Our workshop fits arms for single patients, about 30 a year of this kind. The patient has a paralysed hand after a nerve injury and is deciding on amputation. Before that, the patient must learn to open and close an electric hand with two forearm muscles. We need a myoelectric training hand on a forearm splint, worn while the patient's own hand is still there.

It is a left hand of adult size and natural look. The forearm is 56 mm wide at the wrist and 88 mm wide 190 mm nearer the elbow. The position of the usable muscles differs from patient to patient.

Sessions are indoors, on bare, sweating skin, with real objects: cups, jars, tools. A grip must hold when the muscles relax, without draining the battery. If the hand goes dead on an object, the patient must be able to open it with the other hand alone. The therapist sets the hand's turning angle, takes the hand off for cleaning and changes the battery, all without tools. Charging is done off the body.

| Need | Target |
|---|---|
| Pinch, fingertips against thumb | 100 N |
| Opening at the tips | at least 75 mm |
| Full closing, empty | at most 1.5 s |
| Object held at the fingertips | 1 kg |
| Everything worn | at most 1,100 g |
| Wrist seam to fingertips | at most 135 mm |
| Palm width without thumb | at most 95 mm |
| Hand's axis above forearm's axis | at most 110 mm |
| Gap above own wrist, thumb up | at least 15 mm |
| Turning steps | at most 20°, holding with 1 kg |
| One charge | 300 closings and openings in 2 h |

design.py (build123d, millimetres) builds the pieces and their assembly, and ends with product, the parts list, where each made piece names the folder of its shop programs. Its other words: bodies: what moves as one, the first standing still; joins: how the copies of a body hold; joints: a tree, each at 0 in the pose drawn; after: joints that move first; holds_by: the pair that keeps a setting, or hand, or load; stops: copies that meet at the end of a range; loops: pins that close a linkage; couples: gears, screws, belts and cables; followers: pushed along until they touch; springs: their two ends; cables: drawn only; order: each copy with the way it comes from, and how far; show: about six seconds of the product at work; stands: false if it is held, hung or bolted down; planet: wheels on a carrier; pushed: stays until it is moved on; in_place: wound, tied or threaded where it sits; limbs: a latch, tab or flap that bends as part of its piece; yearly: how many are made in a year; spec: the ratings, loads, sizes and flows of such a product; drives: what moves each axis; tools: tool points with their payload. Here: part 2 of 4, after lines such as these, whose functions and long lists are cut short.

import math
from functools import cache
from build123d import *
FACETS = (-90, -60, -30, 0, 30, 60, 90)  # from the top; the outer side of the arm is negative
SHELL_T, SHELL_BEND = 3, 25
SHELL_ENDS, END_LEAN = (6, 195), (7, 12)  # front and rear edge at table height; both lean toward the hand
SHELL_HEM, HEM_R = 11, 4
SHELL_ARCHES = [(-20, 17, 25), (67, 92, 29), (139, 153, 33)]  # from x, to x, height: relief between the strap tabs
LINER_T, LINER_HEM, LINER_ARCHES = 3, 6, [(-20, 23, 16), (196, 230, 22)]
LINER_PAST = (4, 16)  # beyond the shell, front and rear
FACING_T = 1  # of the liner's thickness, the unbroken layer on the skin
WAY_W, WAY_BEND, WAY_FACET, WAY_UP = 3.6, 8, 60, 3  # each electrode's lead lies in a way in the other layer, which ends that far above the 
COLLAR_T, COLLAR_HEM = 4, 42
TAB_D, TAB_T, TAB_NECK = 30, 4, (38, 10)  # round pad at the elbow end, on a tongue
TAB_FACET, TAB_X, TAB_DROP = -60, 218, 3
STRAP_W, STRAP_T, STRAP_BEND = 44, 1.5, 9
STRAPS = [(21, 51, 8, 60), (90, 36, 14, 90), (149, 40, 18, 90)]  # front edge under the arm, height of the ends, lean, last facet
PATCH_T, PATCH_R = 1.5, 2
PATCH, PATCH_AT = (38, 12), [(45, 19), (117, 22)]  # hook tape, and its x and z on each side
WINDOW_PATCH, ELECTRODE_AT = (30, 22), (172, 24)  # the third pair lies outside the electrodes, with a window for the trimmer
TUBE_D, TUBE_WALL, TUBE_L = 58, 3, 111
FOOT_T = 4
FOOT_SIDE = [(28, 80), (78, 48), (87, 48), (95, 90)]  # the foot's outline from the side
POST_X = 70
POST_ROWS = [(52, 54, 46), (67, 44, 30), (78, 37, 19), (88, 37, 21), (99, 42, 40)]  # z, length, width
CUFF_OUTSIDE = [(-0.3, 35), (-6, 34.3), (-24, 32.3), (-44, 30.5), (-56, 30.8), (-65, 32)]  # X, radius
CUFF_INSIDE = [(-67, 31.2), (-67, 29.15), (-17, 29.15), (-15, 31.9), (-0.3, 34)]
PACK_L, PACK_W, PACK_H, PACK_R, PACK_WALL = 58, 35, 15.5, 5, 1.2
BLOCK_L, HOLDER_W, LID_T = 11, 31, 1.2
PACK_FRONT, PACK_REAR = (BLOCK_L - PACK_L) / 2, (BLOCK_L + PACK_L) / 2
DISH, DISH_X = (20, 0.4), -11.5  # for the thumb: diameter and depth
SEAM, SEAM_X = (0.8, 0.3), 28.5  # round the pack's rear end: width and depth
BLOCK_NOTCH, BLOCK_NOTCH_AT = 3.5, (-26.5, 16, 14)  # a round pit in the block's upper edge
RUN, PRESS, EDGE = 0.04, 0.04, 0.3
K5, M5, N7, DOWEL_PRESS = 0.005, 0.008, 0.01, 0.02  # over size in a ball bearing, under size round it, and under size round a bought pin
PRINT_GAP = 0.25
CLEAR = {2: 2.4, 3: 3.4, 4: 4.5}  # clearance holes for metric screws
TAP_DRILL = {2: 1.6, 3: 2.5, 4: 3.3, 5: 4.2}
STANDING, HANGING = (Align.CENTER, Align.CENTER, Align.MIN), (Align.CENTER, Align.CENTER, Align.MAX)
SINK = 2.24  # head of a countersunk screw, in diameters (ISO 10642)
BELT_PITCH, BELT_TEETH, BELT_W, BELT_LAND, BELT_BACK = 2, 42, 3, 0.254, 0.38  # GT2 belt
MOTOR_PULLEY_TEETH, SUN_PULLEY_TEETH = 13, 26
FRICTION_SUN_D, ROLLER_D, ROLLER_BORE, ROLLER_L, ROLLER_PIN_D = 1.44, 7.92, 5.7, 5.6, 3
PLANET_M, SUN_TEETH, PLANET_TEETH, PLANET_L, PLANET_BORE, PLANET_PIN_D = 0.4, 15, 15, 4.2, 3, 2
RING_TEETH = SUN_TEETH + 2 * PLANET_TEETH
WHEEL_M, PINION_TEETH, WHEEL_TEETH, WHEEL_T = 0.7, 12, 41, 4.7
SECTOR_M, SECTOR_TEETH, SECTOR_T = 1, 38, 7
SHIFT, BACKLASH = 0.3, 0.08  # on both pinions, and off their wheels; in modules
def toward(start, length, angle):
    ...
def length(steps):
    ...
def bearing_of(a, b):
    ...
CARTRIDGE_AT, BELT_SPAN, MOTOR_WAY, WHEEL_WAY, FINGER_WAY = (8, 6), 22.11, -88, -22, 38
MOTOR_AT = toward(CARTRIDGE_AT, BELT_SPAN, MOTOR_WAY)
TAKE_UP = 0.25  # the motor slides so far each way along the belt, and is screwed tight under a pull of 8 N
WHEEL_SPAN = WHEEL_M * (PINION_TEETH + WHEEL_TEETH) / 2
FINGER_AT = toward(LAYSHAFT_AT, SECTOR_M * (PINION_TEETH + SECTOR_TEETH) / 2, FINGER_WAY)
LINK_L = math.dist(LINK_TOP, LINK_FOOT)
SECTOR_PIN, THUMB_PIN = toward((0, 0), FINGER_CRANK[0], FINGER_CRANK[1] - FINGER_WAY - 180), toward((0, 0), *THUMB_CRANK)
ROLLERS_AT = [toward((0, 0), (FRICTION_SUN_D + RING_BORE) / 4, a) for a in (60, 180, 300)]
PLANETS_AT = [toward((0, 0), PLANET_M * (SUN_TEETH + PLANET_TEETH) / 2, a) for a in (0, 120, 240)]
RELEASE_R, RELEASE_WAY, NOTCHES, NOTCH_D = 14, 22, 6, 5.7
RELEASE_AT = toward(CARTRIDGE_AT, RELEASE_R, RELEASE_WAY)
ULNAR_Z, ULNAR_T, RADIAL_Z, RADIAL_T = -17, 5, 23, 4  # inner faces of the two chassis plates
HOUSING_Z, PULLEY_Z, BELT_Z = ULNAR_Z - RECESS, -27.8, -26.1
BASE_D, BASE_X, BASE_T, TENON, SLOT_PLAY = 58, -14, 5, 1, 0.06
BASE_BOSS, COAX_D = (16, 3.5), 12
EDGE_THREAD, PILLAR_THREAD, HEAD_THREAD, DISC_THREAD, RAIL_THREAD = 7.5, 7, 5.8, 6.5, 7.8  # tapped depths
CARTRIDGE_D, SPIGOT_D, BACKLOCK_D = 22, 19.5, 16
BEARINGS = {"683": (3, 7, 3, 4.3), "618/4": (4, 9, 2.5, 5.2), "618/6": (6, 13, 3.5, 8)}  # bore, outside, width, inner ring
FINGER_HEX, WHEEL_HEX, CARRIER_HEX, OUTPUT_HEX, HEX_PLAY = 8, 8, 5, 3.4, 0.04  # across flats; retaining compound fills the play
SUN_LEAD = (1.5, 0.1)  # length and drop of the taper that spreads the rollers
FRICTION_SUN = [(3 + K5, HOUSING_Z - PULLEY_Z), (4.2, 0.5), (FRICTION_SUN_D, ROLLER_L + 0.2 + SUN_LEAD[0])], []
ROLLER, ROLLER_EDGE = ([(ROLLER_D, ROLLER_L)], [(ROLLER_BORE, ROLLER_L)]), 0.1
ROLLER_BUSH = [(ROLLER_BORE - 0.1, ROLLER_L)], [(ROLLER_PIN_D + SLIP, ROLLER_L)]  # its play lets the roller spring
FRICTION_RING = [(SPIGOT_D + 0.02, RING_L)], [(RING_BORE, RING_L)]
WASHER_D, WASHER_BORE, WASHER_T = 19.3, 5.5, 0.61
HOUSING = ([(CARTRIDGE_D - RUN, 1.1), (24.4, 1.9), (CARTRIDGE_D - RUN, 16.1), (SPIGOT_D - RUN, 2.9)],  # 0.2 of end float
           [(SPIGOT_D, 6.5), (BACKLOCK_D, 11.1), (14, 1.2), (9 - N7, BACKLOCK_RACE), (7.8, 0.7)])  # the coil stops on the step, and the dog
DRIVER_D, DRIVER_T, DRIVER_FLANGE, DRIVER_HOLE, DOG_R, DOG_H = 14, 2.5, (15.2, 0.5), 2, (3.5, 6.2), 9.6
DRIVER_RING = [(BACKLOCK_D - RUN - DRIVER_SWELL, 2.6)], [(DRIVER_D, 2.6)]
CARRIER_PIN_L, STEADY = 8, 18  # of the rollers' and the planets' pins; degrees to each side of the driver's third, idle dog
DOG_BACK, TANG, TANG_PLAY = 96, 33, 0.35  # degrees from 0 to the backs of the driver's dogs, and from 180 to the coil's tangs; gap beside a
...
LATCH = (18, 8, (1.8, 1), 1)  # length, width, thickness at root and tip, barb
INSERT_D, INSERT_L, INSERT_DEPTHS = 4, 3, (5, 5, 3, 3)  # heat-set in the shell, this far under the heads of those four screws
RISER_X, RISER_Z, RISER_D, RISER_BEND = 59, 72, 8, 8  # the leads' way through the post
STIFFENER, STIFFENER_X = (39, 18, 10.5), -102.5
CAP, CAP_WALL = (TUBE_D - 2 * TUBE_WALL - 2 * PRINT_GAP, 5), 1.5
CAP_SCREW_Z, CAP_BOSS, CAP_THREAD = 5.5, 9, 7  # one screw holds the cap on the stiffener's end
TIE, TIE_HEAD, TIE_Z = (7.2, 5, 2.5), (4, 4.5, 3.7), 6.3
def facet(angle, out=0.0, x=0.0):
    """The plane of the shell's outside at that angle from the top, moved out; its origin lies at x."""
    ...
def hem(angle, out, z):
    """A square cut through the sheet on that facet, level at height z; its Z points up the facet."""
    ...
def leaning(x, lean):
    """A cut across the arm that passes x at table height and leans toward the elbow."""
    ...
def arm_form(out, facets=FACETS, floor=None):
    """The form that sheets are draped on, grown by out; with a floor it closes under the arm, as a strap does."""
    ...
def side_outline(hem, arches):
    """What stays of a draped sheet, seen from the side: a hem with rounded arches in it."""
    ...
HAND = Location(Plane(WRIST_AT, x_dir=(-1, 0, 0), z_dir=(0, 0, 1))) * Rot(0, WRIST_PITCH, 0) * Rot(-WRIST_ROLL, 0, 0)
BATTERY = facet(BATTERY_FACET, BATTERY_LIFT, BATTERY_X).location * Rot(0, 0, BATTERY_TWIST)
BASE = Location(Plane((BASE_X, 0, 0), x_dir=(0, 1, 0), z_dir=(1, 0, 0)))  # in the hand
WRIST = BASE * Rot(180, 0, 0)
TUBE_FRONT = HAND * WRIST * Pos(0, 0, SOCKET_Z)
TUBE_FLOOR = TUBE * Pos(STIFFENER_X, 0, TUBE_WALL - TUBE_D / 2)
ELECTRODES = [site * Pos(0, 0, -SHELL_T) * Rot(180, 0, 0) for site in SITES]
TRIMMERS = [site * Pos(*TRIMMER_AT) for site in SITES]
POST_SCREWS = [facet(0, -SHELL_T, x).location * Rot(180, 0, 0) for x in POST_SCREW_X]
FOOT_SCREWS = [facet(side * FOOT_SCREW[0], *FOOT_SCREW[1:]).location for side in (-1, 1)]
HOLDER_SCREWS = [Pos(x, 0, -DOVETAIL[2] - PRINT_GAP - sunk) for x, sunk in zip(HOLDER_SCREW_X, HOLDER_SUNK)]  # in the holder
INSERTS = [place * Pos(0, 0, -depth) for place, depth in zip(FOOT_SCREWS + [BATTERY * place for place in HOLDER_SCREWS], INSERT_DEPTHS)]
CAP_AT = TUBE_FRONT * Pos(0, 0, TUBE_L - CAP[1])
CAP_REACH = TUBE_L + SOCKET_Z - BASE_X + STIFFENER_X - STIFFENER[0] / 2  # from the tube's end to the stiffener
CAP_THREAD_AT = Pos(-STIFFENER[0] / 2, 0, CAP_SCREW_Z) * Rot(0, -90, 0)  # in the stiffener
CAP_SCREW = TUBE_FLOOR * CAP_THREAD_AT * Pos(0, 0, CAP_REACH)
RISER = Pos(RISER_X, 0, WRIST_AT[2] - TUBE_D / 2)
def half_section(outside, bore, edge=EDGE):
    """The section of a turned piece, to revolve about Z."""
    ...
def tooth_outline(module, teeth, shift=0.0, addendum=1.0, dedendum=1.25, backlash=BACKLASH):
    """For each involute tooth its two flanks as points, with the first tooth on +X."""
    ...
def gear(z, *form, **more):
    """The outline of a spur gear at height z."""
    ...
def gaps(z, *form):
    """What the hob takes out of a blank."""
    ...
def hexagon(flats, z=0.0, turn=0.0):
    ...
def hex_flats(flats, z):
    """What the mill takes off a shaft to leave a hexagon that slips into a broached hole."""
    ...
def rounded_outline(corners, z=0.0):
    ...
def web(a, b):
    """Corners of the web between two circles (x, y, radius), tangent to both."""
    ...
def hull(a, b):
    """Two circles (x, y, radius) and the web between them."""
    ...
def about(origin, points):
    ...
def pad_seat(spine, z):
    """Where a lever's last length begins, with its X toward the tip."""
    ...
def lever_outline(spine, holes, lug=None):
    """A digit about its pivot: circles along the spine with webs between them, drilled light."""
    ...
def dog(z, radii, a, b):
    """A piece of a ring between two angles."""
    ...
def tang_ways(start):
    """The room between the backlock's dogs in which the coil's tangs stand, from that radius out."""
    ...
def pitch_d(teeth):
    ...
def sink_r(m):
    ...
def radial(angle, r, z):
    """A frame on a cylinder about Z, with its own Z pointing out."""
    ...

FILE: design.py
def catch_way():
    """The channel for the release catch and its spring, about the button."""
    left, right, back = CATCH[0][0] - PRINT_GAP, CATCH_BAR[1] + PRINT_GAP, CATCH_BACK - PRINT_GAP
    bar, seat, front = CATCH_BAR[0] - PRINT_GAP, CATCH_BACK - CATCH_FITTED, CATCH_TAB[2] + 1
    with BuildSketch() as channel:
        Polygon((left, seat), (-left, seat), (-left, back), (right, back), (right, front), (bar, front), (bar, BUTTON_D / 2), (0, BUTTON_D / 2), (left, 0), align=None)
    return channel.sketch


def make_belt_cover():
    """Keeps the skin off belt and pulleys and a table's push off the release button, and guides the catch; z = 0 is the ulnar plate's outer face."""
    face, far = ULNAR_Z - ULNAR_T, toward(MOTOR_AT, TAKE_UP, MOTOR_WAY)
    sun, motor = SUN_PULLEY[0][0][0] / 2 + BELT_ROOM, MOTOR_PULLEY[0][1][0] / 2 + BELT_ROOM
    over_sun, over_motor, over_catch = face - PULLEY_Z + BELT_ROOM, MOTOR_SHAFT[1] - ULNAR_T + BELT_ROOM, CATCH_T + PRINT_GAP
    (outside, inside, high), deck = RELEASE_GUARD, over_motor + BELT_WALL
    with BuildPart() as guard:
        with Locations((0, 0, -face)):
            Cylinder(RELEASE_GUARD_R, 80, rotation=(0, 90, 0))
        with Locations(RELEASE_AT):
            Cylinder(outside / 2, high, align=HANGING, mode=Mode.INTERSECT)
            with Locations((0, 0, -deck)):
                Cylinder(inside / 2, high, align=HANGING, mode=Mode.SUBTRACT)
            for right, back in ((-CATCH[0][0], CATCH_BACK - CATCH_FITTED), (CATCH_BAR[1], CATCH_BACK)):
                with Locations((right + CATCH_WALL, 0)):
                    Box(right - CATCH[0][0] + 3 * CATCH_WALL, CATCH_WALL - back, deck, align=Align.MAX)
    with BuildPart() as room:
        extrude(hull((*CARTRIDGE_AT, sun - 0.1), (*far, motor)), over_motor, dir=(0, 0, -1))
        fillet(room.faces().sort_by(Axis.Z)[0].edges(), BELT_CORNER)
    with BuildPart() as cover:
        extrude(hull((*CARTRIDGE_AT, sun + BELT_WALL), (*far, motor + BELT_WALL)), deck, dir=(0, 0, -1))
        fillet(cover.faces().sort_by(Axis.Z)[0].edges(), BELT_WALL + BELT_CORNER)
        extrude(hull(*((*at, BELT_EAR[0] / 2) for at in BELT_SCREWS[:2])), BELT_EAR[1], dir=(0, 0, -1))
        with Locations(CARTRIDGE_AT):
            Cylinder(sun + BELT_WALL + 0.1, over_sun + BELT_WALL, align=HANGING)
        fillet(cover.faces().sort_by(Axis.Z)[0].edges(), BELT_WALL)
        add(guard.part)
        with Locations(RELEASE_AT):
            Hole(BUTTON_D / 2 + PRINT_GAP)
        extrude(Pos(*RELEASE_AT) * catch_way(), over_catch, dir=(0, 0, -1), mode=Mode.SUBTRACT)
        extrude(Pos(0, 0, -BELT_EAR[1]) * hull(*((*at, CLEAR[2]) for at in (RELEASE_AT, BELT_SCREWS[2]))), high, dir=(0, 0, -1), mode=Mode.SUBTRACT)
        add(room.part, mode=Mode.SUBTRACT)
        with Locations(CARTRIDGE_AT):
            Hole(sun, over_sun)
        with Locations(*BELT_SCREWS):
            Hole(CLEAR[2] / 2)
    return cover.part


# ======== Friction planetary, packed with traction grease
def make_friction_sun():
    top, r, (long, drop) = length(FRICTION_SUN[0]), FRICTION_SUN_D / 2, SUN_LEAD
    with BuildPart() as sun:
        revolve(half_section(*FRICTION_SUN), Axis.Z)
        with BuildSketch(Plane.XZ):
            Polygon((r, top - long), (r, top), (r - drop, top), align=None)
        revolve(axis=Axis.Z, mode=Mode.SUBTRACT)
    return sun.part


def make_roller():
    with BuildPart() as roller:
        revolve(half_section(*ROLLER, edge=ROLLER_EDGE), Axis.Z)
    return roller.part


def make_roller_bush():
    with BuildPart() as bush:
        revolve(half_section(*ROLLER_BUSH), Axis.Z)
    return bush.part


def make_friction_ring():
    with BuildPart() as ring:
        revolve(half_section(*FRICTION_RING), Axis.Z)
    return ring.part


def make_thrust_washer():
    with BuildPart() as washer:
        with BuildSketch():
            Circle(WASHER_D / 2)
            Circle(WASHER_BORE / 2, mode=Mode.SUBTRACT)
        extrude(amount=WASHER_T)
    return washer.part


# ======== Backlock: the driver's dogs wind the coil in and turn the output by its tangs; the output's dog spreads it
def make_backlock_housing():
    with BuildPart() as housing:
        revolve(half_section(*HOUSING), Axis.Z)
        with PolarLocations(RELEASE_R, NOTCHES):  # the release pin's collar stands in one of these
            Hole(NOTCH_D / 2)
    return housing.part


def make_backlock_driver():
    """The rollers' carrier. Its three dogs fit round the output's hub, so that a tang's side force is taken up between the two as they turn together."""
    with BuildPart() as driver:
        Cylinder(DRIVER_FLANGE[0] / 2, DRIVER_FLANGE[1], align=STANDING)
        Cylinder((DRIVER_D + PRESS) / 2, DRIVER_T, align=STANDING)
        for a, b in ((DOG_BACK, 180 - TANG), (180 + TANG, 360 - DOG_BACK), (-STEADY, STEADY)):
            extrude(dog(DRIVER_T, DOG_R, a, b), DOG_H, dir=(0, 0, 1))
        extrude(Pos(0, 0, DRIVER_T) * tang_ways(DOG_R[0] - 1), DOG_H, dir=(0, 0, 1), mode=Mode.SUBTRACT)
        with Locations((0, 0, DRIVER_T + DOG_H)):
            Cone(DOG_R[0] - EDGE, DOG_R[0] + EDGE, 2 * EDGE, align=HANGING, mode=Mode.SUBTRACT)
        with Locations(*ROLLERS_AT):
            Hole((ROLLER_PIN_D - DOWEL_PRESS) / 2)
        Hole(DRIVER_HOLE / 2)  # for the sun's taper
    return driver.part


def make_driver_ring():
    """The backlock's second bearing, beyond the coil from the ball bearing: it runs in the housing's ground bore, and keeps the coil up between the dogs."""
    with BuildPart() as journal:
        revolve(half_section(*DRIVER_RING, edge=0.2), Axis.Z)
    return journal.part


def coil_path():
    """Tang, bend, turns, bend, tang. It lies against the housing's bore."""
    eye = COIL_R - TANG_BEND
    start = 180 + TANG + math.degrees(math.asin(TANG_BEND / eye))
    rise = COIL_PITCH * COIL_SWEEP / 360
    with BuildLine() as path:
        add(Rot(0, 0, start) * Edge.make_helix(COIL_PITCH, rise, COIL_R))
        for way, z in ((1, 0), (-1, rise)):
            knee = Vector(*toward((0, 0), math.sqrt(eye ** 2 - TANG_BEND ** 2), 180 + way * TANG), z)
            inward = Vector(*toward((0, 0), -1, 180 + way * TANG))
            TangentArc(knee, (*toward((0, 0), COIL_R, way * start), z), tangent=-inward)
            Line(knee, knee + inward * TANG_L)
    return path.wire()


def make_backlock_coil():
    path = coil_path()
    with BuildPart() as coil:
        with BuildSketch(Plane(path @ 0, z_dir=path % 0)):
            Circle(COIL_WIRE / 2)
        sweep(path=path)
    return coil.part


def make_backlock_output():
    with BuildPart() as output:
        revolve(half_section(*OUTPUT, edge=0.1), Axis.Z)
        for room in (dog(0, (OUTPUT_HUB / 2, BACKLOCK_D / 2), TANG - 180, 180 - TANG), tang_ways(OUTPUT_HUB / 2)):
            extrude(room, OUTPUT[0][0][1], dir=(0, 0, 1), mode=Mode.SUBTRACT)
        extrude(hexagon(OUTPUT_HEX), length(OUTPUT[0]), mode=Mode.SUBTRACT)
    return output.part


def make_release_pin():
    with BuildPart() as pin:
        revolve(half_section(*RELEASE_PIN), Axis.Z)
    return pin.part


def make_release_button():
    with BuildPart() as button:
        revolve(half_section(*RELEASE_BUTTON, edge=0.15), Axis.Z)
    return button.part


def make_release_catch():
    """Its lip springs into the neck of the pushed button and keeps it in, so that the same hand can open the fingers; a push on its tab lets the button out."""
    with BuildPart() as catch:
        extrude(rounded_outline(CATCH), CATCH_T, dir=(0, 0, -1))
        Cylinder(BUTTON_D / 2 + CATCH_REBATE[0], CATCH_REBATE[1], align=HANGING, mode=Mode.SUBTRACT)
    return catch.part


def make_sun_gear():
    with BuildPart() as sun:
        revolve(half_section(*SUN_GEAR, edge=0.15), Axis.Z)
        extrude(hex_flats(OUTPUT_HEX, 0), SUN_GEAR[0][0][1], mode=Mode.SUBTRACT)
        extrude(gaps(length(SUN_GEAR[0][:3]), PLANET_M, SUN_TEETH), SUN_GEAR[0][3][1], dir=(0, 0, 1), mode=Mode.SUBTRACT)
    return sun.part


def make_planet():
    with BuildPart() as planet:
        extrude(gear(0, PLANET_M, PLANET_TEETH), PLANET_L, dir=(0, 0, 1))
        Hole(PLANET_BORE / 2)
    return planet.part


def make_planet_bush():
    with BuildPart() as bush:
        revolve(half_section(*PLANET_BUSH), Axis.Z)
    return bush.part


def ring_broach():
    return [p for tooth in tooth_outline(PLANET_M, RING_TEETH, addendum=1.2, dedendum=0.85, backlash=-2 * BACKLASH) for side in tooth for p in (side[0], side[2], side[3], side[5])]


def make_ring_gear():
    with BuildPart() as ring:
        revolve(half_section(*RING_GEAR, edge=0.2), Axis.Z)
        with BuildSketch():
            Polygon(*ring_broach(), align=None)
        extrude(amount=length(RING_GEAR[0]), mode=Mode.SUBTRACT)
    return ring.part


def make_planet_carrier():
    with BuildPart() as carrier:
        revolve(half_section(*CARRIER, edge=0.1), Axis.Z)
        extrude(hexagon(CARRIER_HEX), length(CARRIER[0]), mode=Mode.SUBTRACT)
        with Locations(*PLANETS_AT):
            Hole(PLANET_PIN_D / 2)  # H7, for m6 dowels that are driven in with retaining compound
    return carrier.part


def make_gear_head():
    """Holds the ring gear and the output bearing; the wheel reaches in from +X."""
    top = length(GEAR_HEAD[0])
    with BuildPart() as head:
        revolve(half_section(*GEAR_HEAD), Axis.Z)
        with Locations((WHEEL_SPAN, 0, HEAD_WINDOW[1])):
            Cylinder(HEAD_WINDOW[0], top, align=STANDING, mode=Mode.SUBTRACT)
        with Locations(*[(x, y, top) for x, y in HEAD_SCREWS]):
            Hole(2 / 2, HEAD_THREAD)
            Hole(TAP_DRILL[2] / 2, HEAD_THREAD + 1.2)
    return head.part


# ======== Spur stages
def make_output_pinion():
    steps = OUTPUT_PINION[0]
    with BuildPart() as pinion:
        revolve(half_section(*OUTPUT_PINION, edge=0.2), Axis.Z)
        extrude(hex_flats(CARRIER_HEX, 0), steps[0][1], mode=Mode.SUBTRACT)
        extrude(gaps(length(steps[:3]), WHEEL_M, PINION_TEETH, SHIFT), steps[3][1], dir=(0, 0, 1), mode=Mode.SUBTRACT)
    return pinion.part


def make_wheel():
    with BuildPart() as wheel:
        extrude(gear(0, WHEEL_M, WHEEL_TEETH, -SHIFT), WHEEL_T, dir=(0, 0, 1))
        extrude(hexagon(WHEEL_HEX), WHEEL_T, mode=Mode.SUBTRACT)
        with PolarLocations(WHEEL_HOLES[2], WHEEL_HOLES[0], start_angle=30):
            Hole(WHEEL_HOLES[1] / 2)
    return wheel.part


def make_layshaft():
    steps = LAYSHAFT[0]
    with BuildPart() as shaft:
        revolve(half_section(*LAYSHAFT), Axis.Z)
        extrude(gaps(length(steps[:2]), SECTOR_M, PINION_TEETH, SHIFT), steps[2][1], dir=(0, 0, 1), mode=Mode.SUBTRACT)
        extrude(hex_flats(WHEEL_HEX, length(steps[:3])), steps[3][1], mode=Mode.SUBTRACT)
    return shaft.part


def sector_blank():
    tip = SECTOR_M * (SECTOR_TEETH / 2 + 1 - SHIFT)
    hub, lug = (0, 0, SECTOR_HUB), (*SECTOR_PIN, LINK_EYE / 2 + 0.5)
    with BuildSketch() as blank:
        with BuildLine():
            rim = CenterArc((0, 0), tip, SECTOR_SPAN[0], SECTOR_SPAN[1] - SECTOR_SPAN[0])
            Polyline(rim @ 1, web(hub, (*tuple(rim @ 1)[:2], 0))[3], web(hub, lug)[0], web(hub, lug)[1], web(lug, (*tuple(rim @ 0)[:2], 0))[0], rim @ 0)
        make_face()
        for x, y, r in (hub, lug):
            with Locations((x, y)):
                Circle(r)
    return blank.sketch


def make_sector():
    """Its tooth on +X is the one in mesh as the hand stands."""
    with BuildPart() as sector:
        extrude(sector_blank(), SECTOR_T, dir=(0, 0, 1))
        extrude(gaps(0, SECTOR_M, SECTOR_TEETH, -SHIFT), SECTOR_T, dir=(0, 0, 1), mode=Mode.SUBTRACT)
        extrude(hexagon(FINGER_HEX), SECTOR_T, mode=Mode.SUBTRACT)
        with Locations(SECTOR_PIN):
            Hole(LINK_PIN_D / 2)
    return sector.part


# ======== Digits
def make_finger_shaft():
    steps = FINGER_SHAFT[0]
    with BuildPart() as shaft:
        revolve(half_section(*FINGER_SHAFT), Axis.Z)
        for k in FINGER_FLATS:
            extrude(hex_flats(FINGER_HEX, length(steps[:k])), steps[k][1], mode=Mode.SUBTRACT)
        with Locations(*WIRE_HOLES):
            Hole(WIRE_HOLE / 2)
    return shaft.part


def make_stop_arm():
    """Its arm meets the spring anchor's post when the hand is wide open, its horn only past the pinch; the motor's current then rises, and the controller stops it."""
    (long, half), (reach, tip, past) = STOP_ARM, STOP_HORN
    with BuildPart() as arm:
        with BuildSketch() as outline:
            SlotCenterPoint((long / 2, 0), (long, 0), 2 * half)
            add(hull((0, 0, SECTOR_HUB), (*toward((0, 0), reach, POST_SHUT + past), tip)))
            fillet([v for v in outline.vertices() if abs(abs(v.Y) - half) < 0.01 and 0 < v.X < long - 1], 2)
            SlotArc(Edge.make_circle(POST_REACH, start_angle=POST_SHUT - 10, end_angle=POST_SHUT), POST_D, mode=Mode.SUBTRACT)
        extrude(amount=STOP_T)
        extrude(hexagon(FINGER_HEX, turn=FINGER_WAY - STOP_WAY), STOP_T, mode=Mode.SUBTRACT)
    return arm.part


def make_finger_lever():
    """Index and middle finger."""
    with BuildPart() as lever:
        extrude(lever_outline(FINGER_LEVER, FINGER_HOLES), LEVER_T + LEVER_RISE, dir=(0, 0, 1))
        with Locations((LEVER_STEPS[0], 0, LEVER_HUB)):
            Box(20, 30, LEVER_RISE, align=(Align.MAX, Align.CENTER, Align.MIN), mode=Mode.SUBTRACT)
        with Locations((LEVER_STEPS[1], 0, 0)):
            Box(80, 80, LEVER_RISE, align=(Align.MIN, Align.CENTER, Align.MIN), mode=Mode.SUBTRACT)
        with Locations(pad_seat(about(FINGER_AT, FINGER_LEVER), LEVER_RISE + TIP_T)):  # the shoulder on which the pad stops
            Box(20, 20, LEVER_T, align=(Align.MIN, Align.CENTER, Align.MIN), mode=Mode.SUBTRACT)
        extrude(hexagon(FINGER_HEX, turn=FINGER_WAY), LEVER_HUB, mode=Mode.SUBTRACT)
    return lever.part


def make_thumb_lever():
    with BuildPart() as lever:
        extrude(lever_outline(THUMB_LEVER, THUMB_HOLES, (*THUMB_PIN, LINK_EYE / 2)), SECTOR_T, dir=(0, 0, 1))
        Hole(THUMB_BUSH_D / 2)
        with Locations(THUMB_PIN):
            Hole(LINK_PIN_D / 2)
    return lever.part


def make_middle_spacer():
    with BuildPart() as spacer:
        revolve(half_section(*MIDDLE_SPACER, edge=0.2), Axis.Z)
    return spacer.part


def pad(spine, sizes, thick):
    """A thimble about X, with a pocket for the lever's end."""
    mouth, end, long, beside = sizes
    with BuildPart() as thimble:
        with BuildSketch():
            add(hull((0, 0, mouth), (long, 0, end)))
            Rectangle(2 * long, 2 * mouth, align=(Align.MIN, Align.MIN), mode=Mode.INTERSECT)
        revolve(axis=Axis.X)
        with BuildSketch(Plane.XY.offset(-beside)):
            add(hull((0, 0, spine[-2][2] + PAD_PLAY), (math.dist(spine[-2][:2], spine[-1][:2]) - PAD_PLAY, 0, spine[-1][2] + PAD_PLAY)))
        extrude(amount=thick / 2 + PAD_PLAY, both=True, mode=Mode.SUBTRACT)
    return thimble.part


def make_tip_pad():
    return pad(FINGER_LEVER, FINGER_PAD, TIP_T)


def make_thumb_pad():
    """It closes into the notch between the two finger pads, and is too wide to pass it."""
    return pad(THUMB_LEVER, THUMB_PAD, SECTOR_T)


def make_link():
    with BuildPart() as link:
        with BuildSketch() as outline:
            with Locations((LINK_L / 2, 0)):
                Rectangle(LINK_L, LINK_W)
            with Locations((0, 0), (LINK_L, 0)):
                Circle(LINK_EYE / 2)
            fillet([v for v in outline.vertices() if abs(abs(v.Y) - LINK_W / 2) < 0.01], 4)
            with Locations((0, 0), (LINK_L, 0)):
                Circle(LINK_BORE / 2, mode=Mode.SUBTRACT)
        extrude(amount=LINK_T)
    return link.part


def make_link_pin():
    with BuildPart() as pin:
        revolve(half_section(*LINK_PIN), Axis.Z)
    return pin.part


def make_spring_pin():
    with BuildPart() as pin:
        revolve(half_section(*SPRING_PIN), Axis.Z)
    return pin.part


def wire_legs(root, sweep_angle, legs):
    """The corners of a finger's wire beyond its loop, and how far the loop has carried them down."""
    corners, heading = [toward((root, LOOP_R), LOOP_R, sweep_angle - 90)], sweep_angle
    for long, bend in legs:
        corners.append(toward(corners[-1], long, heading))
        heading -= bend
    return corners, LOOP_PITCH * sweep_angle / 360


def wire_end(*sizes):
    corners, drop = wire_legs(*sizes)
    return Pos(*corners[-1], -drop) * Rot(0, 0, bearing_of(*corners[-2:]))


def finger_wire(root, sweep_angle, legs):
    """Spring wire: a root in the finger shaft, a loop that a push on the finger winds in, and the finger's legs."""
    corners, drop = wire_legs(root, sweep_angle, legs)
    with BuildPart() as wire:
        with BuildLine() as path:
            Line((0, 0), (root, 0))
            add(Pos(root, LOOP_R) * Rot(0, 0, -90) * Edge.make_helix(LOOP_PITCH, drop, LOOP_R, normal=(0, 0, 1), lefthand=True).rotate(Axis.X, 180))
            FilletPolyline(*[(x, y, -drop) for x, y in corners], radius=WIRE_BEND)
        with BuildSketch(Plane.YZ):
            Circle(WIRE_D / 2)
        sweep(path=path.wire())
    return wire.part


def make_ring_finger_wire():
    return finger_wire(*RING_WIRE)


def make_little_finger_wire():
    return finger_wire(*LITTLE_WIRE)


def make_wire_pad():
    """Fills the tip of the ring or little finger, and keeps the wire's cut end, at its origin, off the skin."""
    mouth, end, long = WIRE_PAD
    with BuildPart() as thimble:
        with BuildSketch():
            add(hull((mouth / 2 - long, 0, mouth), (0, 0, end)))
            Rectangle(2 * long, 2 * end, align=(Align.CENTER, Align.MIN), mode=Mode.INTERSECT)
        revolve(axis=Axis.X)
        Cylinder(WIRE_D / 2 + PAD_PLAY, long, rotation=(0, 90, 0), align=HANGING, mode=Mode.SUBTRACT)
    return thimble.part


def spring(sizes, fitted):
    with BuildPart() as coil:
        Cylinder(sizes["outer"] / 2, fitted, align=STANDING)
        Hole(sizes["outer"] / 2 - sizes["wire"])
    return coil.part


def make_return_spring():
    return spring(RETURN_SPRING, RETURN_FITTED)


def make_release_spring():
    return spring(RELEASE_SPRING, RELEASE_FITTED)


def make_catch_spring():
    return spring(CATCH_SPRING, CATCH_FITTED)


def make_sleeve_spring():
    return spring(SLEEVE_SPRING, SLEEVE_FITTED)

# ======== Wrist; Z runs from the hand toward the elbow
def make_wrist_plug():
    """Each ball's seat is drilled through the opposite wall, behind a narrower mouth that keeps the ball in while the hand is off."""
    floor, rim, r = PLUG[1][0][1], PLUG[0][1][0] / 2, BALL_HOLE / 2
    with BuildPart() as hole:
        with BuildSketch():
            Polygon((-rim - 1, 0), (-rim - 1, r), (rim - BALL_LIP, r), (rim - BALL_LIP + r / math.tan(math.radians(DRILL_POINT / 2)), 0), align=None)
            Rectangle(rim + 1, BALL_MOUTH / 2, align=(Align.MIN, Align.MIN))
        revolve(axis=Axis.X)
    with BuildPart() as plug:
        revolve(half_section(*PLUG), Axis.Z)
        extrude(dog(0, (DETENT_R, TURN_RIM[1]), -TURN_TOOTH, TURN_TOOTH), PLUG[0][0][1], dir=(0, 0, 1))
        with Locations((0, 0, floor)):
            with Locations(*PLUG_SCREWS):
                CounterSinkHole(CLEAR[3] / 2, sink_r(3), floor, 90)
        with Locations((0, 0, BALL_Z)):
            with PolarLocations(0, BALLS):
                add(hole.part, mode=Mode.SUBTRACT)
        with Locations((0, 0, PLUG[0][0][1])):
            with PolarLocations(DETENT_R, DETENTS):
                Cone(0, DIMPLE_D / 2, DIMPLE_D / 2, align=HANGING, mode=Mode.SUBTRACT)
    return plug.part


def make_lock_sleeve():
    """Keeps the balls out in the socket's groove; pushed forward from inside the tube, it lets them drop into its own, and its ramp drives them out again."""
    with BuildPart() as sleeve:
        revolve(half_section(*SLEEVE), Axis.Z)
        with BuildSketch(Plane.XZ):
            with Locations((SLEEVE[0][1][0] / 2, SLEEVE[0][0][1])):
                Polygon((0, 0), (SLEEVE_RAMP, -SLEEVE_RAMP), (SLEEVE_RAMP, 0), align=None)
        revolve(axis=Axis.Z, mode=Mode.SUBTRACT)
    return sleeve.part


def make_wrist_socket():
    top = length(SOCKET[0])
    with BuildPart() as socket:
        revolve(half_section(*SOCKET), Axis.Z)
        # The rim fills the barred arc, so that the hand can't be pushed home there
        extrude(dog(1, TURN_RIM[:2], TURN_TOOTH - TURN_RANGE[0], 360 - TURN_TOOTH - TURN_RANGE[1]), 1 + TURN_RIM[2], dir=(0, 0, -1))
        with Locations(*PLUNGERS_AT):
            Hole(5 / 2)
        with Locations(*[(x, y, top) for x, y in DISC_SCREWS]):
            Hole(3 / 2, DISC_THREAD)
            Hole(TAP_DRILL[3] / 2, DISC_THREAD + 1.5)
        with Locations(*[radial(a, SOCKET[0][0][0] / 2, SOCKET_SCREW_Z) for a in SOCKET_SCREWS]):
            Hole(3 / 2, 10)
    return socket.part


def make_connector_disc():
    """Its pilot centres it in the socket's bore."""
    with BuildPart() as disc:
        revolve(half_section(*DISC), Axis.Z)
        with Locations(*DISC_SCREWS):
            Hole(CLEAR[3] / 2)
        with PolarLocations(PRONG_R, 2):
            Hole(PRONG_HOLE / 2)
    return disc.part


def make_release_fork():
    """Its button lies in the tube's cap; its prongs pass the connector disc and push the lock sleeve, whose spring brings it back."""
    (d, long), (across, wide), (button, high) = PRONG, FORK_LEG, FORK_BUTTON
    with BuildPart() as fork:
        with Locations((0, 0, FORK_L)):
            Cylinder(button / 2, high, align=HANGING)
        chamfer(fork.faces().sort_by(Axis.Z)[-1].edges(), 0.5)
        with Locations((0, 0, FORK_L - 2 * FORK_WALL)):
            Cylinder(button / 2 - FORK_WALL, high, align=HANGING, mode=Mode.SUBTRACT)
        with PolarLocations(PRONG_R, 2):
            with Locations(((across - d) / 2, 0, long)):
                Box(across, wide, FORK_L + FORK_GAP - FORK_GUIDE - long, align=STANDING)
            Cylinder(d / 2, long, align=STANDING)
        chamfer(fork.edges().group_by(Axis.Z)[0], EDGE)
    return fork.part


def make_junction_board():
    """Joins the leads of battery and electrodes to the wrist's four poles, and gives the electrodes a steady supply of their own."""
    with BuildPart() as board:
        with BuildSketch():
            RectangleRounded(*JUNCTION, 1)
            with Locations(*JUNCTION_HOLES):
                Circle(CLEAR[2] / 2, mode=Mode.SUBTRACT)
        extrude(amount=BOARD_T)
    return board.part


# ======== Control board, in the back of the hand
def make_control_board():
    with BuildPart() as board:
        with BuildSketch():
            RectangleRounded(*BOARD, 2)
            with Locations((BOARD[0] / 2, -BOARD[1] / 2)):
                Rectangle(*BOARD_NOTCH, align=(Align.MAX, Align.MIN), mode=Mode.SUBTRACT)
            with Locations(*BOARD_HOLES):
                Circle(CLEAR[2] / 2, mode=Mode.SUBTRACT)
        extrude(amount=BOARD_T)
    return board.part


def make_board_rail():
    """In the hand's X and Y; it reaches from the base plate over the cartridge."""
    seat, top = BASE_X + BASE_T, BOARD_AT[1]
    with BuildPart() as rail:
        with BuildSketch():
            Polygon((seat, RAIL_SCREW_Y - 4), (RAIL_END, RAIL_SCREW_Y - 4), (RAIL_END, top), (seat, top), align=None)
            with Locations(CARTRIDGE_AT):
                Circle(CARTRIDGE_D / 2 + 0.5, mode=Mode.SUBTRACT)
            with Locations((RAIL_END, top - 5.5)):
                Rectangle(20, 20, align=(Align.MAX, Align.MAX), mode=Mode.SUBTRACT)
        extrude(amount=RAIL_W / 2, both=True)
        with Locations(Pos(seat, RAIL_SCREW_Y) * Rot(0, -90, 0)):
            Hole(3 / 2, RAIL_THREAD)
            Hole(TAP_DRILL[3] / 2, RAIL_THREAD + 1)
        with Locations(*[Pos(BOARD_AT[0] + x, top) * Rot(-90, 0, 0) for x in BOARD_SCREW_X]):
            Hole(2 / 2, 12)
    return rail.part


def make_board_cover():
    """An arch about the wrist's axis, open toward the sockets; z = 0 is the board's top."""
    with BuildPart() as cover:
        with BuildSketch(Plane.YZ.offset(-BOARD[0] / 2)):
            with Locations((0, -BOARD_AT[1] - BOARD_T)):
                Circle(COVER_R)
                Circle(COVER_R - COVER_T, mode=Mode.SUBTRACT)
            with Locations((BOARD[1] / 2 - COVER_T / 2, 0), (COVER_T / 2 - BOARD[1] / 2, 0)):
                Rectangle(COVER_T, 2.8, align=(Align.CENTER, Align.MIN))
            Rectangle(BOARD[1], 20, align=(Align.CENTER, Align.MIN), mode=Mode.INTERSECT)
        extrude(amount=COVER_L)
        with Locations(*BOARD_HOLES):
            Cylinder(2.7, 5.5, align=STANDING)
            with Locations((0, 0, COVER_SEAT)):
                Cylinder(3.3, 10, align=STANDING, mode=Mode.SUBTRACT)
            Hole(CLEAR[2] / 2)
        with Locations(BUTTON_AT):
            with Locations((0, 0, GUARD_Z[0])):
                Cylinder(GUARD_D[0] / 2, GUARD_Z[1] - GUARD_Z[0], align=STANDING)
            Hole(GUARD_D[1] / 2)
    return cover.part


# ======== Splint. Its draped sheets are drawn where they lie on the arm
def shell_end(end, past=0.0):
    return leaning(SHELL_ENDS[end] + past, -END_LEAN[end])


def window(place):
    with BuildSketch(Plane(place).offset(-1)) as outline:
        RectangleRounded(ELECTRODE[0] + 2 * PRINT_GAP, ELECTRODE[1] + 2 * PRINT_GAP, ELECTRODE_R)
    return outline.sketch


def make_shell():
    with BuildPart() as shell:
        add(arm_form(0))
        add(arm_form(-SHELL_T), mode=Mode.SUBTRACT)
        split(bisect_by=shell_end(0), keep=Keep.TOP)
        split(bisect_by=shell_end(1), keep=Keep.BOTTOM)
        extrude(side_outline(SHELL_HEM, SHELL_ARCHES), 80, both=True, mode=Mode.INTERSECT)
        with Locations(*TRIMMERS):
            Cylinder(TRIMMER_BOSS / 2, 3 * SHELL_T, mode=Mode.SUBTRACT)
        with Locations(*POST_SCREWS):
            CounterSinkHole(CLEAR[4] / 2, sink_r(4), 10, 90)
        with Locations(*INSERTS):
            Cylinder(INSERT_D / 2, 3 * SHELL_T, mode=Mode.SUBTRACT)
    return shell.part


def way_corner(side):
    """On the shell's inside, where a lead that has risen from its electrode turns toward the wrist; side times Y points down."""
    plane = facet(side * WAY_FACET, -SHELL_T)
    slot = ELECTRODES[side > 0] * Pos(LEAD_X[1], ELECTRODE[1] / 2)
    return plane.location * Pos(plane.to_local_coords(slot.position).X, -side * WAY_UP)


def lining(depth, thick):
    """A layer of foam that far inside the shell, with a window for each electrode."""
    with BuildPart() as layer:
        add(arm_form(-SHELL_T - depth))
        add(arm_form(-SHELL_T - depth - thick), mode=Mode.SUBTRACT)
        split(bisect_by=shell_end(0, -LINER_PAST[0]), keep=Keep.TOP)
        split(bisect_by=shell_end(1, LINER_PAST[1]), keep=Keep.BOTTOM)
        extrude(side_outline(LINER_HEM, LINER_ARCHES), 80, both=True, mode=Mode.INTERSECT)
        for place in ELECTRODES:
            extrude(window(place), 10, mode=Mode.SUBTRACT)
    return layer.part


def make_liner():
    """The electrodes' leads lie flat in its two ways, where they are bonded to the shell, which so takes any pull on them."""
    with BuildPart() as liner:
        add(lining(0, LINER_T - FACING_T))
        for side, place in zip((-1, 1), ELECTRODES):
            corner = Plane(way_corner(side))
            with BuildSketch(corner.offset(1)):
                with BuildLine():
                    FilletPolyline((0, corner.to_local_coords(place.position).Y), (0, 0), (-SHELL_ENDS[1], 0), radius=WAY_BEND)
                trace(line_width=WAY_W)
            extrude(amount=-20, mode=Mode.SUBTRACT)
    return liner.part


def make_liner_facing():
    return lining(LINER_T - FACING_T, FACING_T)


def make_edge_pad():
    """Foam that guards the shell's edge at the elbow."""
    with BuildPart() as pad:
        add(arm_form(COLLAR_T - SHELL_T))
        add(arm_form(-SHELL_T), mode=Mode.SUBTRACT)
        split(bisect_by=shell_end(1, 0.3), keep=Keep.TOP)
        split(bisect_by=shell_end(1, LINER_PAST[1]), keep=Keep.BOTTOM)
        split(bisect_by=Plane.XY.offset(COLLAR_HEM), keep=Keep.TOP)
    return pad.part


def make_elbow_tab():
    with BuildPart() as tab:
        with BuildSketch():
            RectangleRounded(*TAB_NECK, 2, align=(Align.MAX, Align.CENTER))
            with Locations((0, -TAB_DROP)):
                Circle(TAB_D / 2)
        extrude(amount=TAB_T)
    return tab.part


def strap_facets(last):
    return tuple(angle for angle in FACETS if abs(angle) >= last)


def strap(front, top, lean, last):
    """Loop tape, from the hook patch on one side under the forearm to that on the other."""
    with BuildPart() as tape:
        add(arm_form(PATCH_T + STRAP_T, strap_facets(last), 0))
        add(arm_form(PATCH_T, strap_facets(last), STRAP_T), mode=Mode.SUBTRACT)
        split(bisect_by=leaning(front, lean), keep=Keep.TOP)
        split(bisect_by=leaning(front + STRAP_W, lean), keep=Keep.BOTTOM)
        with Locations(*[hem(side * last, PATCH_T, top) for side in (-1, 1)]):
            Box(500, 50, 120, align=STANDING, mode=Mode.SUBTRACT)
    return tape.part


def make_wrist_strap():
    return strap(*STRAPS[0])


def make_middle_strap():
    return strap(*STRAPS[1])


def make_elbow_strap():
    return strap(*STRAPS[2])


def make_hook_patch():
    with BuildPart() as patch:
        with BuildSketch():
            RectangleRounded(*PATCH, PATCH_R)
        extrude(amount=PATCH_T)
    return patch.part


def make_window_patch():
    with BuildPart() as patch:
        with BuildSketch():
            RectangleRounded(*WINDOW_PATCH, PATCH_R)
            with Locations(TRIMMER_AT):
                Circle(TRIMMER_HOLE / 2, mode=Mode.SUBTRACT)
        extrude(amount=PATCH_T)
    return patch.part


# ======== Riser bracket, tube and cuff
@cache
def bracket_form():
    """The foot that spreads over the shell, and the post."""
    with BuildPart() as form:
        with BuildSketch(Plane.XZ) as side:
            Polygon(*FOOT_SIDE, align=None)
            fillet(side.vertices().group_by(Axis.Y)[0], 6)
        extrude(amount=60, both=True)
        add(arm_form(FOOT_T), mode=Mode.INTERSECT)
        for z, long, wide in POST_ROWS:
            with BuildSketch(Plane.XY.offset(z)):
                with Locations((POST_X, 0)):
                    RectangleRounded(long, wide, 0.4 * wide)
        loft()
    return form.part


def make_bracket():
    with BuildPart() as bracket:
        add(bracket_form())
        add(arm_form(0), mode=Mode.SUBTRACT)
        with Locations(TUBE_FRONT):
            Cylinder(TUBE_D / 2, 150, align=STANDING, mode=Mode.SUBTRACT)
        with BuildLine(Plane.XZ) as way:
            FilletPolyline((RISER_X - 20, RISER_Z), (RISER_X, RISER_Z), (RISER_X, RISER_Z + 30), radius=RISER_BEND)
        with BuildSketch(Plane.YZ.offset(RISER_X - 20)):
            with Locations((0, RISER_Z)):
                Circle(RISER_D / 2)
        sweep(path=way.wire(), mode=Mode.SUBTRACT)
        with Locations(*[place * Rot(180, 0, 0) for place in POST_SCREWS]):
            Cylinder(CLEAR[4] / 2 + 0.1, 50, align=STANDING, mode=Mode.SUBTRACT)
        with Locations(*FOOT_SCREWS):
            CounterSinkHole(CLEAR[3] / 2 + 0.1, sink_r(3) + 0.1, 10, 90)
            Cylinder(sink_r(3) + 0.1, 8, align=STANDING, mode=Mode.SUBTRACT)
        with Locations(*INSERTS[:2]):  # flat seats, so that the screws clamp on the brass
            Cylinder(INSERT_D / 2 + PRINT_GAP, 1, align=HANGING, mode=Mode.SUBTRACT)
    return bracket.part


def make_wrist_tube():
    with BuildPart() as tube:
        Cylinder(TUBE_D / 2, TUBE_L, align=STANDING)
        Hole(TUBE_D / 2 - TUBE_WALL)
        with Locations(Rot(180, 0, 0)):
            CounterSinkHole(SOCKET_SEAT[0] / 2, SOCKET_SEAT[0] / 2 + EDGE, SOCKET_SEAT[1], 90)
        with Locations(*[radial(a, TUBE_D / 2 - SUNK, SOCKET_SCREW_Z) for a in SOCKET_SCREWS]):
            CounterSinkHole(CLEAR[3] / 2, sink_r(3), 6, 90)
        with Locations(*[TUBE_FRONT.inverse() * place for place in POST_SCREWS]):
            Cylinder(CLEAR[4] / 2, 45, align=HANGING, mode=Mode.SUBTRACT)
        with Locations(TUBE_FRONT.inverse() * RISER):
            Cylinder(RISER_D / 2, 12, align=STANDING, mode=Mode.SUBTRACT)
    return tube.part


def make_stiffener():
    """Lies in the bottom of the tube and takes the two screws of the post"""
    bore = TUBE_D / 2 - TUBE_WALL
    with BuildPart() as bar:
        Box(*STIFFENER, align=STANDING)
        with Locations((0, 0, bore)):
            Cylinder(bore - 0.05, STIFFENER[0] + 2, rotation=(0, 90, 0), mode=Mode.INTERSECT)
        with Locations(*[TUBE_FLOOR.inverse() * place for place in POST_SCREWS]):
            Cylinder(4 / 2, 50, align=HANGING, mode=Mode.SUBTRACT)
        with Locations(CAP_THREAD_AT):
            Hole(3 / 2, CAP_THREAD)
            Hole(TAP_DRILL[3] / 2, CAP_THREAD + 1.5)
    return bar.part


def make_tube_cap():
    """Guides the fork's button, and carries the junction board out with it"""
    guide = FORK_BUTTON[0] / 2 + PRINT_GAP
    with BuildPart() as cap:
        revolve(half_section([CAP], [], edge=0.5), Axis.Z)
        with Locations(Rot(180, 0, 0)):
            Hole(CAP[0] / 2 - CAP_WALL, CAP[1] - CAP_WALL)
        with Locations((0, 0, CAP[1])):
            Cylinder(guide + FORK_WALL, FORK_GUIDE, align=HANGING)
            CounterSinkHole(guide, guide + 0.5, FORK_GUIDE, 90)
        for x, y in JUNCTION_HOLES:
            with Locations(JUNCTION_AT * Pos(JUNCTION_AT.position.Z - CAP[1] + CAP_WALL, y)):
                Box(*JUNCTION_ARM, align=(Align.MIN, Align.CENTER, Align.MAX))
            with Locations(JUNCTION_AT * Pos(x, y)):
                Hole(ARM_INSERT[0] / 2, ARM_INSERT[1])
                Hole(CLEAR[2] / 2, JUNCTION_ARM[2])
        with Locations(CAP_AT.inverse() * CAP_SCREW):
            Cylinder(CAP_BOSS / 2, CAP_REACH, align=HANGING)
            CounterSinkHole(CLEAR[3] / 2 + 0.1, sink_r(3) + 0.1, CAP_REACH, 90)
    return cap.part


def make_cuff():
    with BuildPart() as cuff:
        with BuildSketch():
            with BuildLine():
                Spline(*CUFF_OUTSIDE)
                Polyline(CUFF_OUTSIDE[-1], *CUFF_INSIDE, CUFF_OUTSIDE[0])
            make_face()
        revolve(axis=Axis.X)
    return cuff.part


# ======== Battery: the pack slides in from the elbow on a dovetail, and a tongue in the holder's floor snaps up behind it
def pack_section(x, low, wall=0.0):
    with BuildSketch(Plane.YZ.offset(x)) as section:
        with Locations((0, low)):
            Rectangle(PACK_W - 2 * wall, PACK_H - wall - low, align=(Align.CENTER, Align.MIN))
        fillet(section.vertices().group_by(Axis.Y)[-1], PACK_R - 1.5 * wall)
    return section.sketch


def dovetail(x, play=0.0):
    neck, foot, deep = DOVETAIL
    with BuildSketch(Plane.YZ.offset(x)) as section:
        Polygon((neck / 2 + play, 0), (-neck / 2 - play, 0), (-foot / 2 - 1.5 * play, -deep - play), (foot / 2 + 1.5 * play, -deep - play), align=None)
    return section.sketch


def make_battery_holder():
    long, wide, thick, barb = LATCH
    floor, tip = -DOVETAIL[2] - PRINT_GAP, PACK_REAR + 4
    with BuildPart() as holder:
        extrude(pack_section(-PACK_REAR, -3), BLOCK_L - 0.1, dir=(1, 0, 0))
        fillet(holder.faces().sort_by(Axis.X)[0].edges().sort_by(Axis.Z)[1:], 1.5)
        with Locations(BLOCK_NOTCH_AT):
            Sphere(BLOCK_NOTCH / 2, mode=Mode.SUBTRACT)
        Box(2 * PACK_REAR - 1, HOLDER_W, 16, align=HANGING)
        add(BATTERY.inverse() * arm_form(0), mode=Mode.SUBTRACT)
        add(BATTERY.inverse() * bracket_form(), mode=Mode.SUBTRACT)
        extrude(dovetail(PACK_FRONT, PRINT_GAP), PACK_L, dir=(1, 0, 0), mode=Mode.SUBTRACT)
        with Locations((tip - long, 0, floor)):
            Box(long, wide + 2, 20, align=(Align.MIN, Align.CENTER, Align.MAX), mode=Mode.SUBTRACT)
        with BuildSketch(Plane.XZ):
            Polygon((tip - long, floor), (tip - long, floor - thick[0]), (tip, floor - thick[1]), (tip, floor), (PACK_REAR + 1, floor + PRINT_GAP + barb),
                    (PACK_REAR + 0.1, floor + PRINT_GAP + barb), (PACK_REAR + 0.1, floor), align=None)
        extrude(amount=wide / 2, both=True)
        with Locations((PACK_FRONT - 0.1 - PIN_L, 0, PIN_Z + 3)):  # room for the pins' tails, open underneath
            Box(4.7, 24, 30, align=(Align.MAX, Align.CENTER, Align.MAX), mode=Mode.SUBTRACT)
            with Locations((-4.7, 0, -7)):
                Box(8.3, 24, 20, align=(Align.MIN, Align.CENTER, Align.MAX), mode=Mode.SUBTRACT)
        with Locations(LEAD_WAY * Rot(0, 90, 0)):
            Cylinder(LEAD_BORE / 2, 40, align=STANDING, mode=Mode.SUBTRACT)
        with Locations(*[Pos(PACK_FRONT, y, PIN_Z) * Rot(0, 90, 0) for y in PIN_Y]):
            Hole(PIN_D / 2 + 0.05, PIN_L + 1)
        with Locations(*HOLDER_SCREWS):
            CounterSinkHole(CLEAR[3] / 2 + 0.1, sink_r(3) + 0.1, 10, 90)
            Cylinder(sink_r(3) + 0.1, 1, align=STANDING, mode=Mode.SUBTRACT)
        with Locations(*[BATTERY.inverse() * place for place in INSERTS[2:]]):
            Cylinder(INSERT_D / 2 + PRINT_GAP, 1, align=HANGING, mode=Mode.SUBTRACT)
    return holder.part


def make_battery_case():
    with BuildPart() as case:
        extrude(pack_section(PACK_FRONT, LID_T), PACK_L, dir=(1, 0, 0))
        fillet(case.faces().sort_by(Axis.X)[-1].edges().sort_by(Axis.Z)[1:], 2)
        chamfer(case.faces().sort_by(Axis.X)[0].edges().sort_by(Axis.Z)[1:], 0.5)
        extrude(pack_section(SEAM_X, LID_T) - pack_section(SEAM_X, 0, SEAM[1]), SEAM[0], dir=(1, 0, 0), mode=Mode.SUBTRACT)
        with Locations((DISH_X, 0, PACK_H - DISH[1])):
            Cone(DISH[0] / 2 - 2, DISH[0] / 2, DISH[1], align=STANDING, mode=Mode.SUBTRACT)
        extrude(pack_section(PACK_FRONT + PACK_WALL, 0, PACK_WALL), PACK_L - 2 * PACK_WALL, dir=(1, 0, 0), mode=Mode.SUBTRACT)
        with Locations(*[Pos(PACK_FRONT, y, PIN_Z) * Rot(0, -90, 0) for y in (*PIN_Y, 0)]):  # the middle one is the charger's, to balance the cells
            Hole(PIN_D / 2, 2)
        with Locations(Pos(PACK_REAR, *CORD_AT) * Rot(0, 90, 0)):
            Hole(LEAD_D / 2 + 0.2, 2)
    return case.part


def make_battery_lid():
    with BuildPart() as lid:
        with Locations((BLOCK_L / 2, 0, 0)):
            Box(PACK_L, PACK_W, LID_T, align=STANDING)
        fillet(lid.edges().filter_by(Axis.Z).group_by(Axis.X)[-1], 2)
        extrude(dovetail(PACK_FRONT), PACK_L, dir=(1, 0, 0))
        with Locations(*[(PACK_FRONT + PACK_WALL + BOARD_T + 2.1, way * (PACK_W / 2 - PACK_WALL - 1.75), LID_T) for way in (-1, 1)]):
            Box(4, 3, 4, align=STANDING)  # pegs that find the case and back the board
    return lid.part


def make_pack_board():
    with BuildPart() as board:
        with BuildSketch():
            RectangleRounded(*PACK_BOARD, 1)
        extrude(amount=BOARD_T)
    return board.part


# ======== Electrodes; z runs from the shell's inside toward the skin
def make_electrode_housing():
    """Stands in a window of the liner, with its back on the shell. The lead leaves behind the facing, and is sealed in its slot."""
    long, wide, high = ELECTRODE
    with BuildPart() as housing:
        with BuildSketch():
            RectangleRounded(long, wide, ELECTRODE_R)
        extrude(amount=high)
        for z, wall in ((ELECTRODE_BACK, ELECTRODE_WALL + 0.7), (ELECTRODE_BOARD_Z, ELECTRODE_WALL)):
            with BuildSketch(Plane.XY.offset(z)):
                RectangleRounded(long - 2 * wall, wide - 2 * wall, ELECTRODE_R - wall)
            extrude(amount=high, mode=Mode.SUBTRACT)
        with Locations((TRIMMER_AT[0], -TRIMMER_AT[1])):
            Cylinder(TRIMMER_BOSS / 2 - 0.15, SHELL_T - 0.3, align=HANGING)
            Hole(TRIMMER_HOLE / 2)
        with Locations((LEAD_X[1], wide / 2, ELECTRODE_BACK)):
            Box(LEAD_SLOT[0], 5, LEAD_SLOT[1], align=STANDING, mode=Mode.SUBTRACT)
    return housing.part


def make_electrode_face():
    with BuildPart() as face:
        with BuildSketch():
            RectangleRounded(*ELECTRODE[:2], ELECTRODE_R)
        extrude(amount=ELECTRODE_FACE)
        fillet(face.faces().sort_by(Axis.Z)[-1].edges(), 0.4)
        with Locations(*[(x, 0) for x in CONTACT_X]):
            Hole(CONTACT[1][0] / 2 + 0.15)
    return face.part


def make_electrode_board():
    with BuildPart() as board:
        with BuildSketch():
            RectangleRounded(*ELECTRODE_BOARD, 2)
            with Locations(*[(x, 0) for x in CONTACT_X]):
                Circle(CONTACT_HOLE / 2, mode=Mode.SUBTRACT)
        extrude(amount=BOARD_T)
    return board.part


def make_electrode_contact():
    with BuildPart() as contact:
        revolve(half_section(CONTACT, []), Axis.Z)
    return contact.part


# ======== Bought pieces
def screw(kind, m, long):
    """ISO 10642 countersunk, ISO 7380 button head or ISO 7045 pan head; the shank points to -z."""
    head = {"ISO10642": [(m / 2, -(SINK - 1) * m / 2), (SINK * m / 2, 0), (0, 0)],
            "ISO7380": [(m / 2, 0), (0.95 * m, 0), (0.95 * m, 0.1 * m), (0.8 * m, 0.33 * m), (0.4 * m, 0.55 * m), (0, 0.55 * m)],
            "ISO7045": [(m / 2, 0), (m, 0), (m, 0.4 * m), (0.6 * m, 0.8 * m), (0, 0.8 * m)]}[kind]
    with BuildPart() as piece:
        with BuildSketch(Plane.XZ):
            Polygon((0, -long), (0.4 * m, -long), (m / 2, 0.1 * m - long), *head, align=None)
        revolve(axis=Axis.Z)
        with BuildSketch(Plane.XY.offset(head[-1][1])):
            if kind == "ISO7045":
                Rectangle(m, 0.25 * m)
                Rectangle(0.25 * m, m)
            else:
                RegularPolygon(0.32 * m, 6, major_radius=False)
        extrude(amount=-0.4 * m, mode=Mode.SUBTRACT)
    return piece.part


def ring(outside, bore, high, edge=0.1):
    with BuildPart() as piece:
        revolve(half_section([(outside, high)], [(bore, high)] if bore else [], edge), Axis.Z)
    return piece.part


def bearing_rings(name):
    bore, outside, wide, inner = BEARINGS[name]
    return ring(outside, inner + 0.1, wide, 0.15), ring(inner, bore, wide, 0.15)


def heat_set_insert(m, d, long):
    with BuildPart() as insert:
        Cylinder(d / 2, long, align=HANGING)
        Hole(m / 2)
    return insert.part


def make_ball():
    with BuildPart() as ball:
        Sphere(BALL_D / 2)
    return ball.part


def make_circlip():
    outer = PLUG[1][2][0] / 2
    with BuildPart() as clip:
        with BuildSketch():
            Circle(outer)
            with Locations((0, -0.6)):
                Circle(outer - 2.4, mode=Mode.SUBTRACT)
            with Locations((-4.7, 3.3 - outer), (4.7, 3.3 - outer)):
                Circle(2)
                Circle(1, mode=Mode.SUBTRACT)
            Rectangle(5.5, 2 * outer, align=(Align.CENTER, Align.MAX), mode=Mode.SUBTRACT)
        extrude(amount=1.2)
    return clip.part


def make_plunger_body():
    with BuildPart() as body:
        revolve(Pos(0, 0, -PLUNGER_L) * half_section([(5, PLUNGER_L)], [], 0.4), Axis.Z)
        Cylinder(1.46, 0.2, align=HANGING, mode=Mode.SUBTRACT)
        with Locations((0, 0, -0.18)):
            Cylinder(PLUNGER_BALL / 2 + 0.05, 7.2, align=HANGING, mode=Mode.SUBTRACT)
        with Locations((0, 0, -PLUNGER_L)):
            Box(6, 0.8, 1.8, mode=Mode.SUBTRACT)
    return body.part


def make_plunger_ball():
    with BuildPart() as ball:
        with Locations((0, 0, PLUNGER_STROKE - PLUNGER_IN - PLUNGER_BALL / 2)):
            Sphere(PLUNGER_BALL / 2)
    return ball.part


def make_motor_case():
    with BuildPart() as case:
        revolve(Pos(0, 0, -MOTOR_BOSS[1]) * half_section([(MOTOR_BOSS[0] - 0.03, MOTOR_BOSS[1]), (MOTOR_D, MOTOR_L)], []), Axis.Z)
        with Locations(Rot(180, 0, 0)):
            Hole(MOTOR_SHAFT[0] / 2 + 0.02, MOTOR_L - 3)
            with Locations(*[(x, -y) for x, y in MOTOR_SCREWS]):
                Hole(2 / 2, 4)
        with Locations(*[(x, y, MOTOR_L) for x, y in MOTOR_TAGS]):
            Box(0.4, 1.8, 3, align=STANDING)
    return case.part


def make_motor_rotor():
    with BuildPart() as rotor:
        with Locations((0, 0, -MOTOR_SHAFT[1])):
            Cylinder(MOTOR_SHAFT[0] / 2, MOTOR_SHAFT[1] + MOTOR_L - 3.1, align=STANDING)
    return rotor.part


def make_belt():
    """Round the sun pulley at the origin and the motor's on +X; its teeth are left off"""
    with BuildPart() as belt:
        with BuildSketch():
            for grow, mode in ((BELT_BACK, Mode.ADD), (0.01 - BELT_LAND, Mode.SUBTRACT)):
                add(hull((0, 0, pitch_d(SUN_PULLEY_TEETH) / 2 + grow), (BELT_SPAN, 0, pitch_d(MOTOR_PULLEY_TEETH) / 2 + grow)), mode=mode)
        extrude(amount=BELT_W)
    return belt.part


def make_coax_socket():
    with BuildPart() as socket:
        revolve(half_section([(COAX_D - 0.05, COAX_L)], []), Axis.Z)
        with Locations((0, 0, COAX_L)):
            Hole(COAX_PIN[0] / 2 + 0.02, COAX_PIN[1] - 3)
    return socket.part


def make_coax_plug():
    with BuildPart() as plug:
        revolve(half_section([COAX_PIN, (COAX_D, length(DISC[0])), COAX_FLANGE], []), Axis.Z)
    return plug.part


def header(poles):
    with BuildPart() as piece:
        Box(HEADER_L, POLE * poles + 3.75, HEADER_H, align=STANDING)
        with Locations((HEADER_L / 2, 0, 0.3)):
            Box(9, POLE * poles + 2, 1.4, align=STANDING, mode=Mode.SUBTRACT)
            Box(9, 1.6, HEADER_H, align=STANDING, mode=Mode.SUBTRACT)  # key way
    return piece.part


def lead_plug(poles):
    with BuildPart() as piece:
        with Locations((HEADER_L / 2 - 4.5, 0, 0.3)):
            Box(6.5, POLE * poles + 2 + PRESS, 1.4, align=(Align.MIN, Align.CENTER, Align.MIN))
            Box(6.5, 1.5, 1.7, align=(Align.MIN, Align.CENTER, Align.MIN))  # key
    return piece.part


def make_switch_body():
    with BuildPart() as body:
        Box(*SWITCH_BODY, align=STANDING)
        with Locations((0, 0, SWITCH_BODY[2])):
            Hole(SWITCH_STEM[0] / 2 + 0.1, 1 + SWITCH_TRAVEL)
        with GridLocations(7.5, 4.5, 2, 2):
            Box(1.5, 0.7, 0.3, align=STANDING)
    return body.part


def make_switch_stem():
    sunk = SWITCH_BODY[2] - 1
    with BuildPart() as stem:
        revolve(Pos(0, 0, sunk) * half_section([(SWITCH_STEM[0], SWITCH_STEM[1] - sunk)], [], 0.15), Axis.Z)
    return stem.part


def make_cable_tie():
    """Drawn tight round the leads inside the tube; it can't pass their hole, and so takes a pull off their plugs"""
    with BuildPart() as tie:
        Cylinder(TIE[0] / 2, TIE[2], align=STANDING)
        with Locations((TIE[1] / 2, 0)):
            Box(*TIE_HEAD, align=(Align.MIN, Align.CENTER, Align.MIN))
        Hole(TIE[1] / 2)
    return tie.part


def make_cell():
    with BuildPart() as cell:
        Box(*CELL, align=STANDING)
        fillet(cell.edges().filter_by(Axis.X), 2)
    return cell.part


def make_contact_pin():
    """Tail, barrel and plunger, which is drawn pressed in by half its stroke."""
    with BuildPart() as pin:
        revolve(Pos(0, 0, -2.5) * half_section([(1.2, 2.5), (PIN_D, PIN_L), (1.8, PACK_WALL + 0.1)], []), Axis.Z)
    return pin.part


# ======== Where everything stands
def in_hand(xy, z, turn=0.0, over=False):
    """A place in the hand; over turns the piece upside down."""
    return HAND * Pos(*xy, z) * Rot(0, 0, turn) * Rot(180 * over, 0, 0)


def point(frame, *xyz):
    return [round(v, 3) for v in (frame * Pos(*xyz)).position]


def way(frame, *xyz):
    return [round(v, 5) for v in Vector(xyz).transform(Matrix(frame.wrapped.Transformation()), is_direction=True)]


def meshed(turn, direction, teeth, other):
    """How a gear stands that meshes, in that direction, with one that has a tooth at turn."""
    return direction + 180 + 180 / other - (turn - direction) * teeth / other


SECTOR_TURN = FINGER_WAY + 180
LAYSHAFT_TURN = meshed(SECTOR_TURN, SECTOR_TURN, SECTOR_TEETH, PINION_TEETH)
CARTRIDGE_TURN = meshed(LAYSHAFT_TURN, WHEEL_WAY + 180, WHEEL_TEETH, PINION_TEETH)
CARTRIDGE = in_hand(CARTRIDGE_AT, 0, CARTRIDGE_TURN)
PLUG_AT, BASE_AT = HAND * WRIST, HAND * BASE
SOCKET_REAR = TUBE_FRONT * Pos(0, 0, length(SOCKET[0]))
PLUNGERS_IN = [TUBE_FRONT * Pos(*at, PLUNGER_SET) * Rot(180, 0, 0) for at in PLUNGERS_AT]
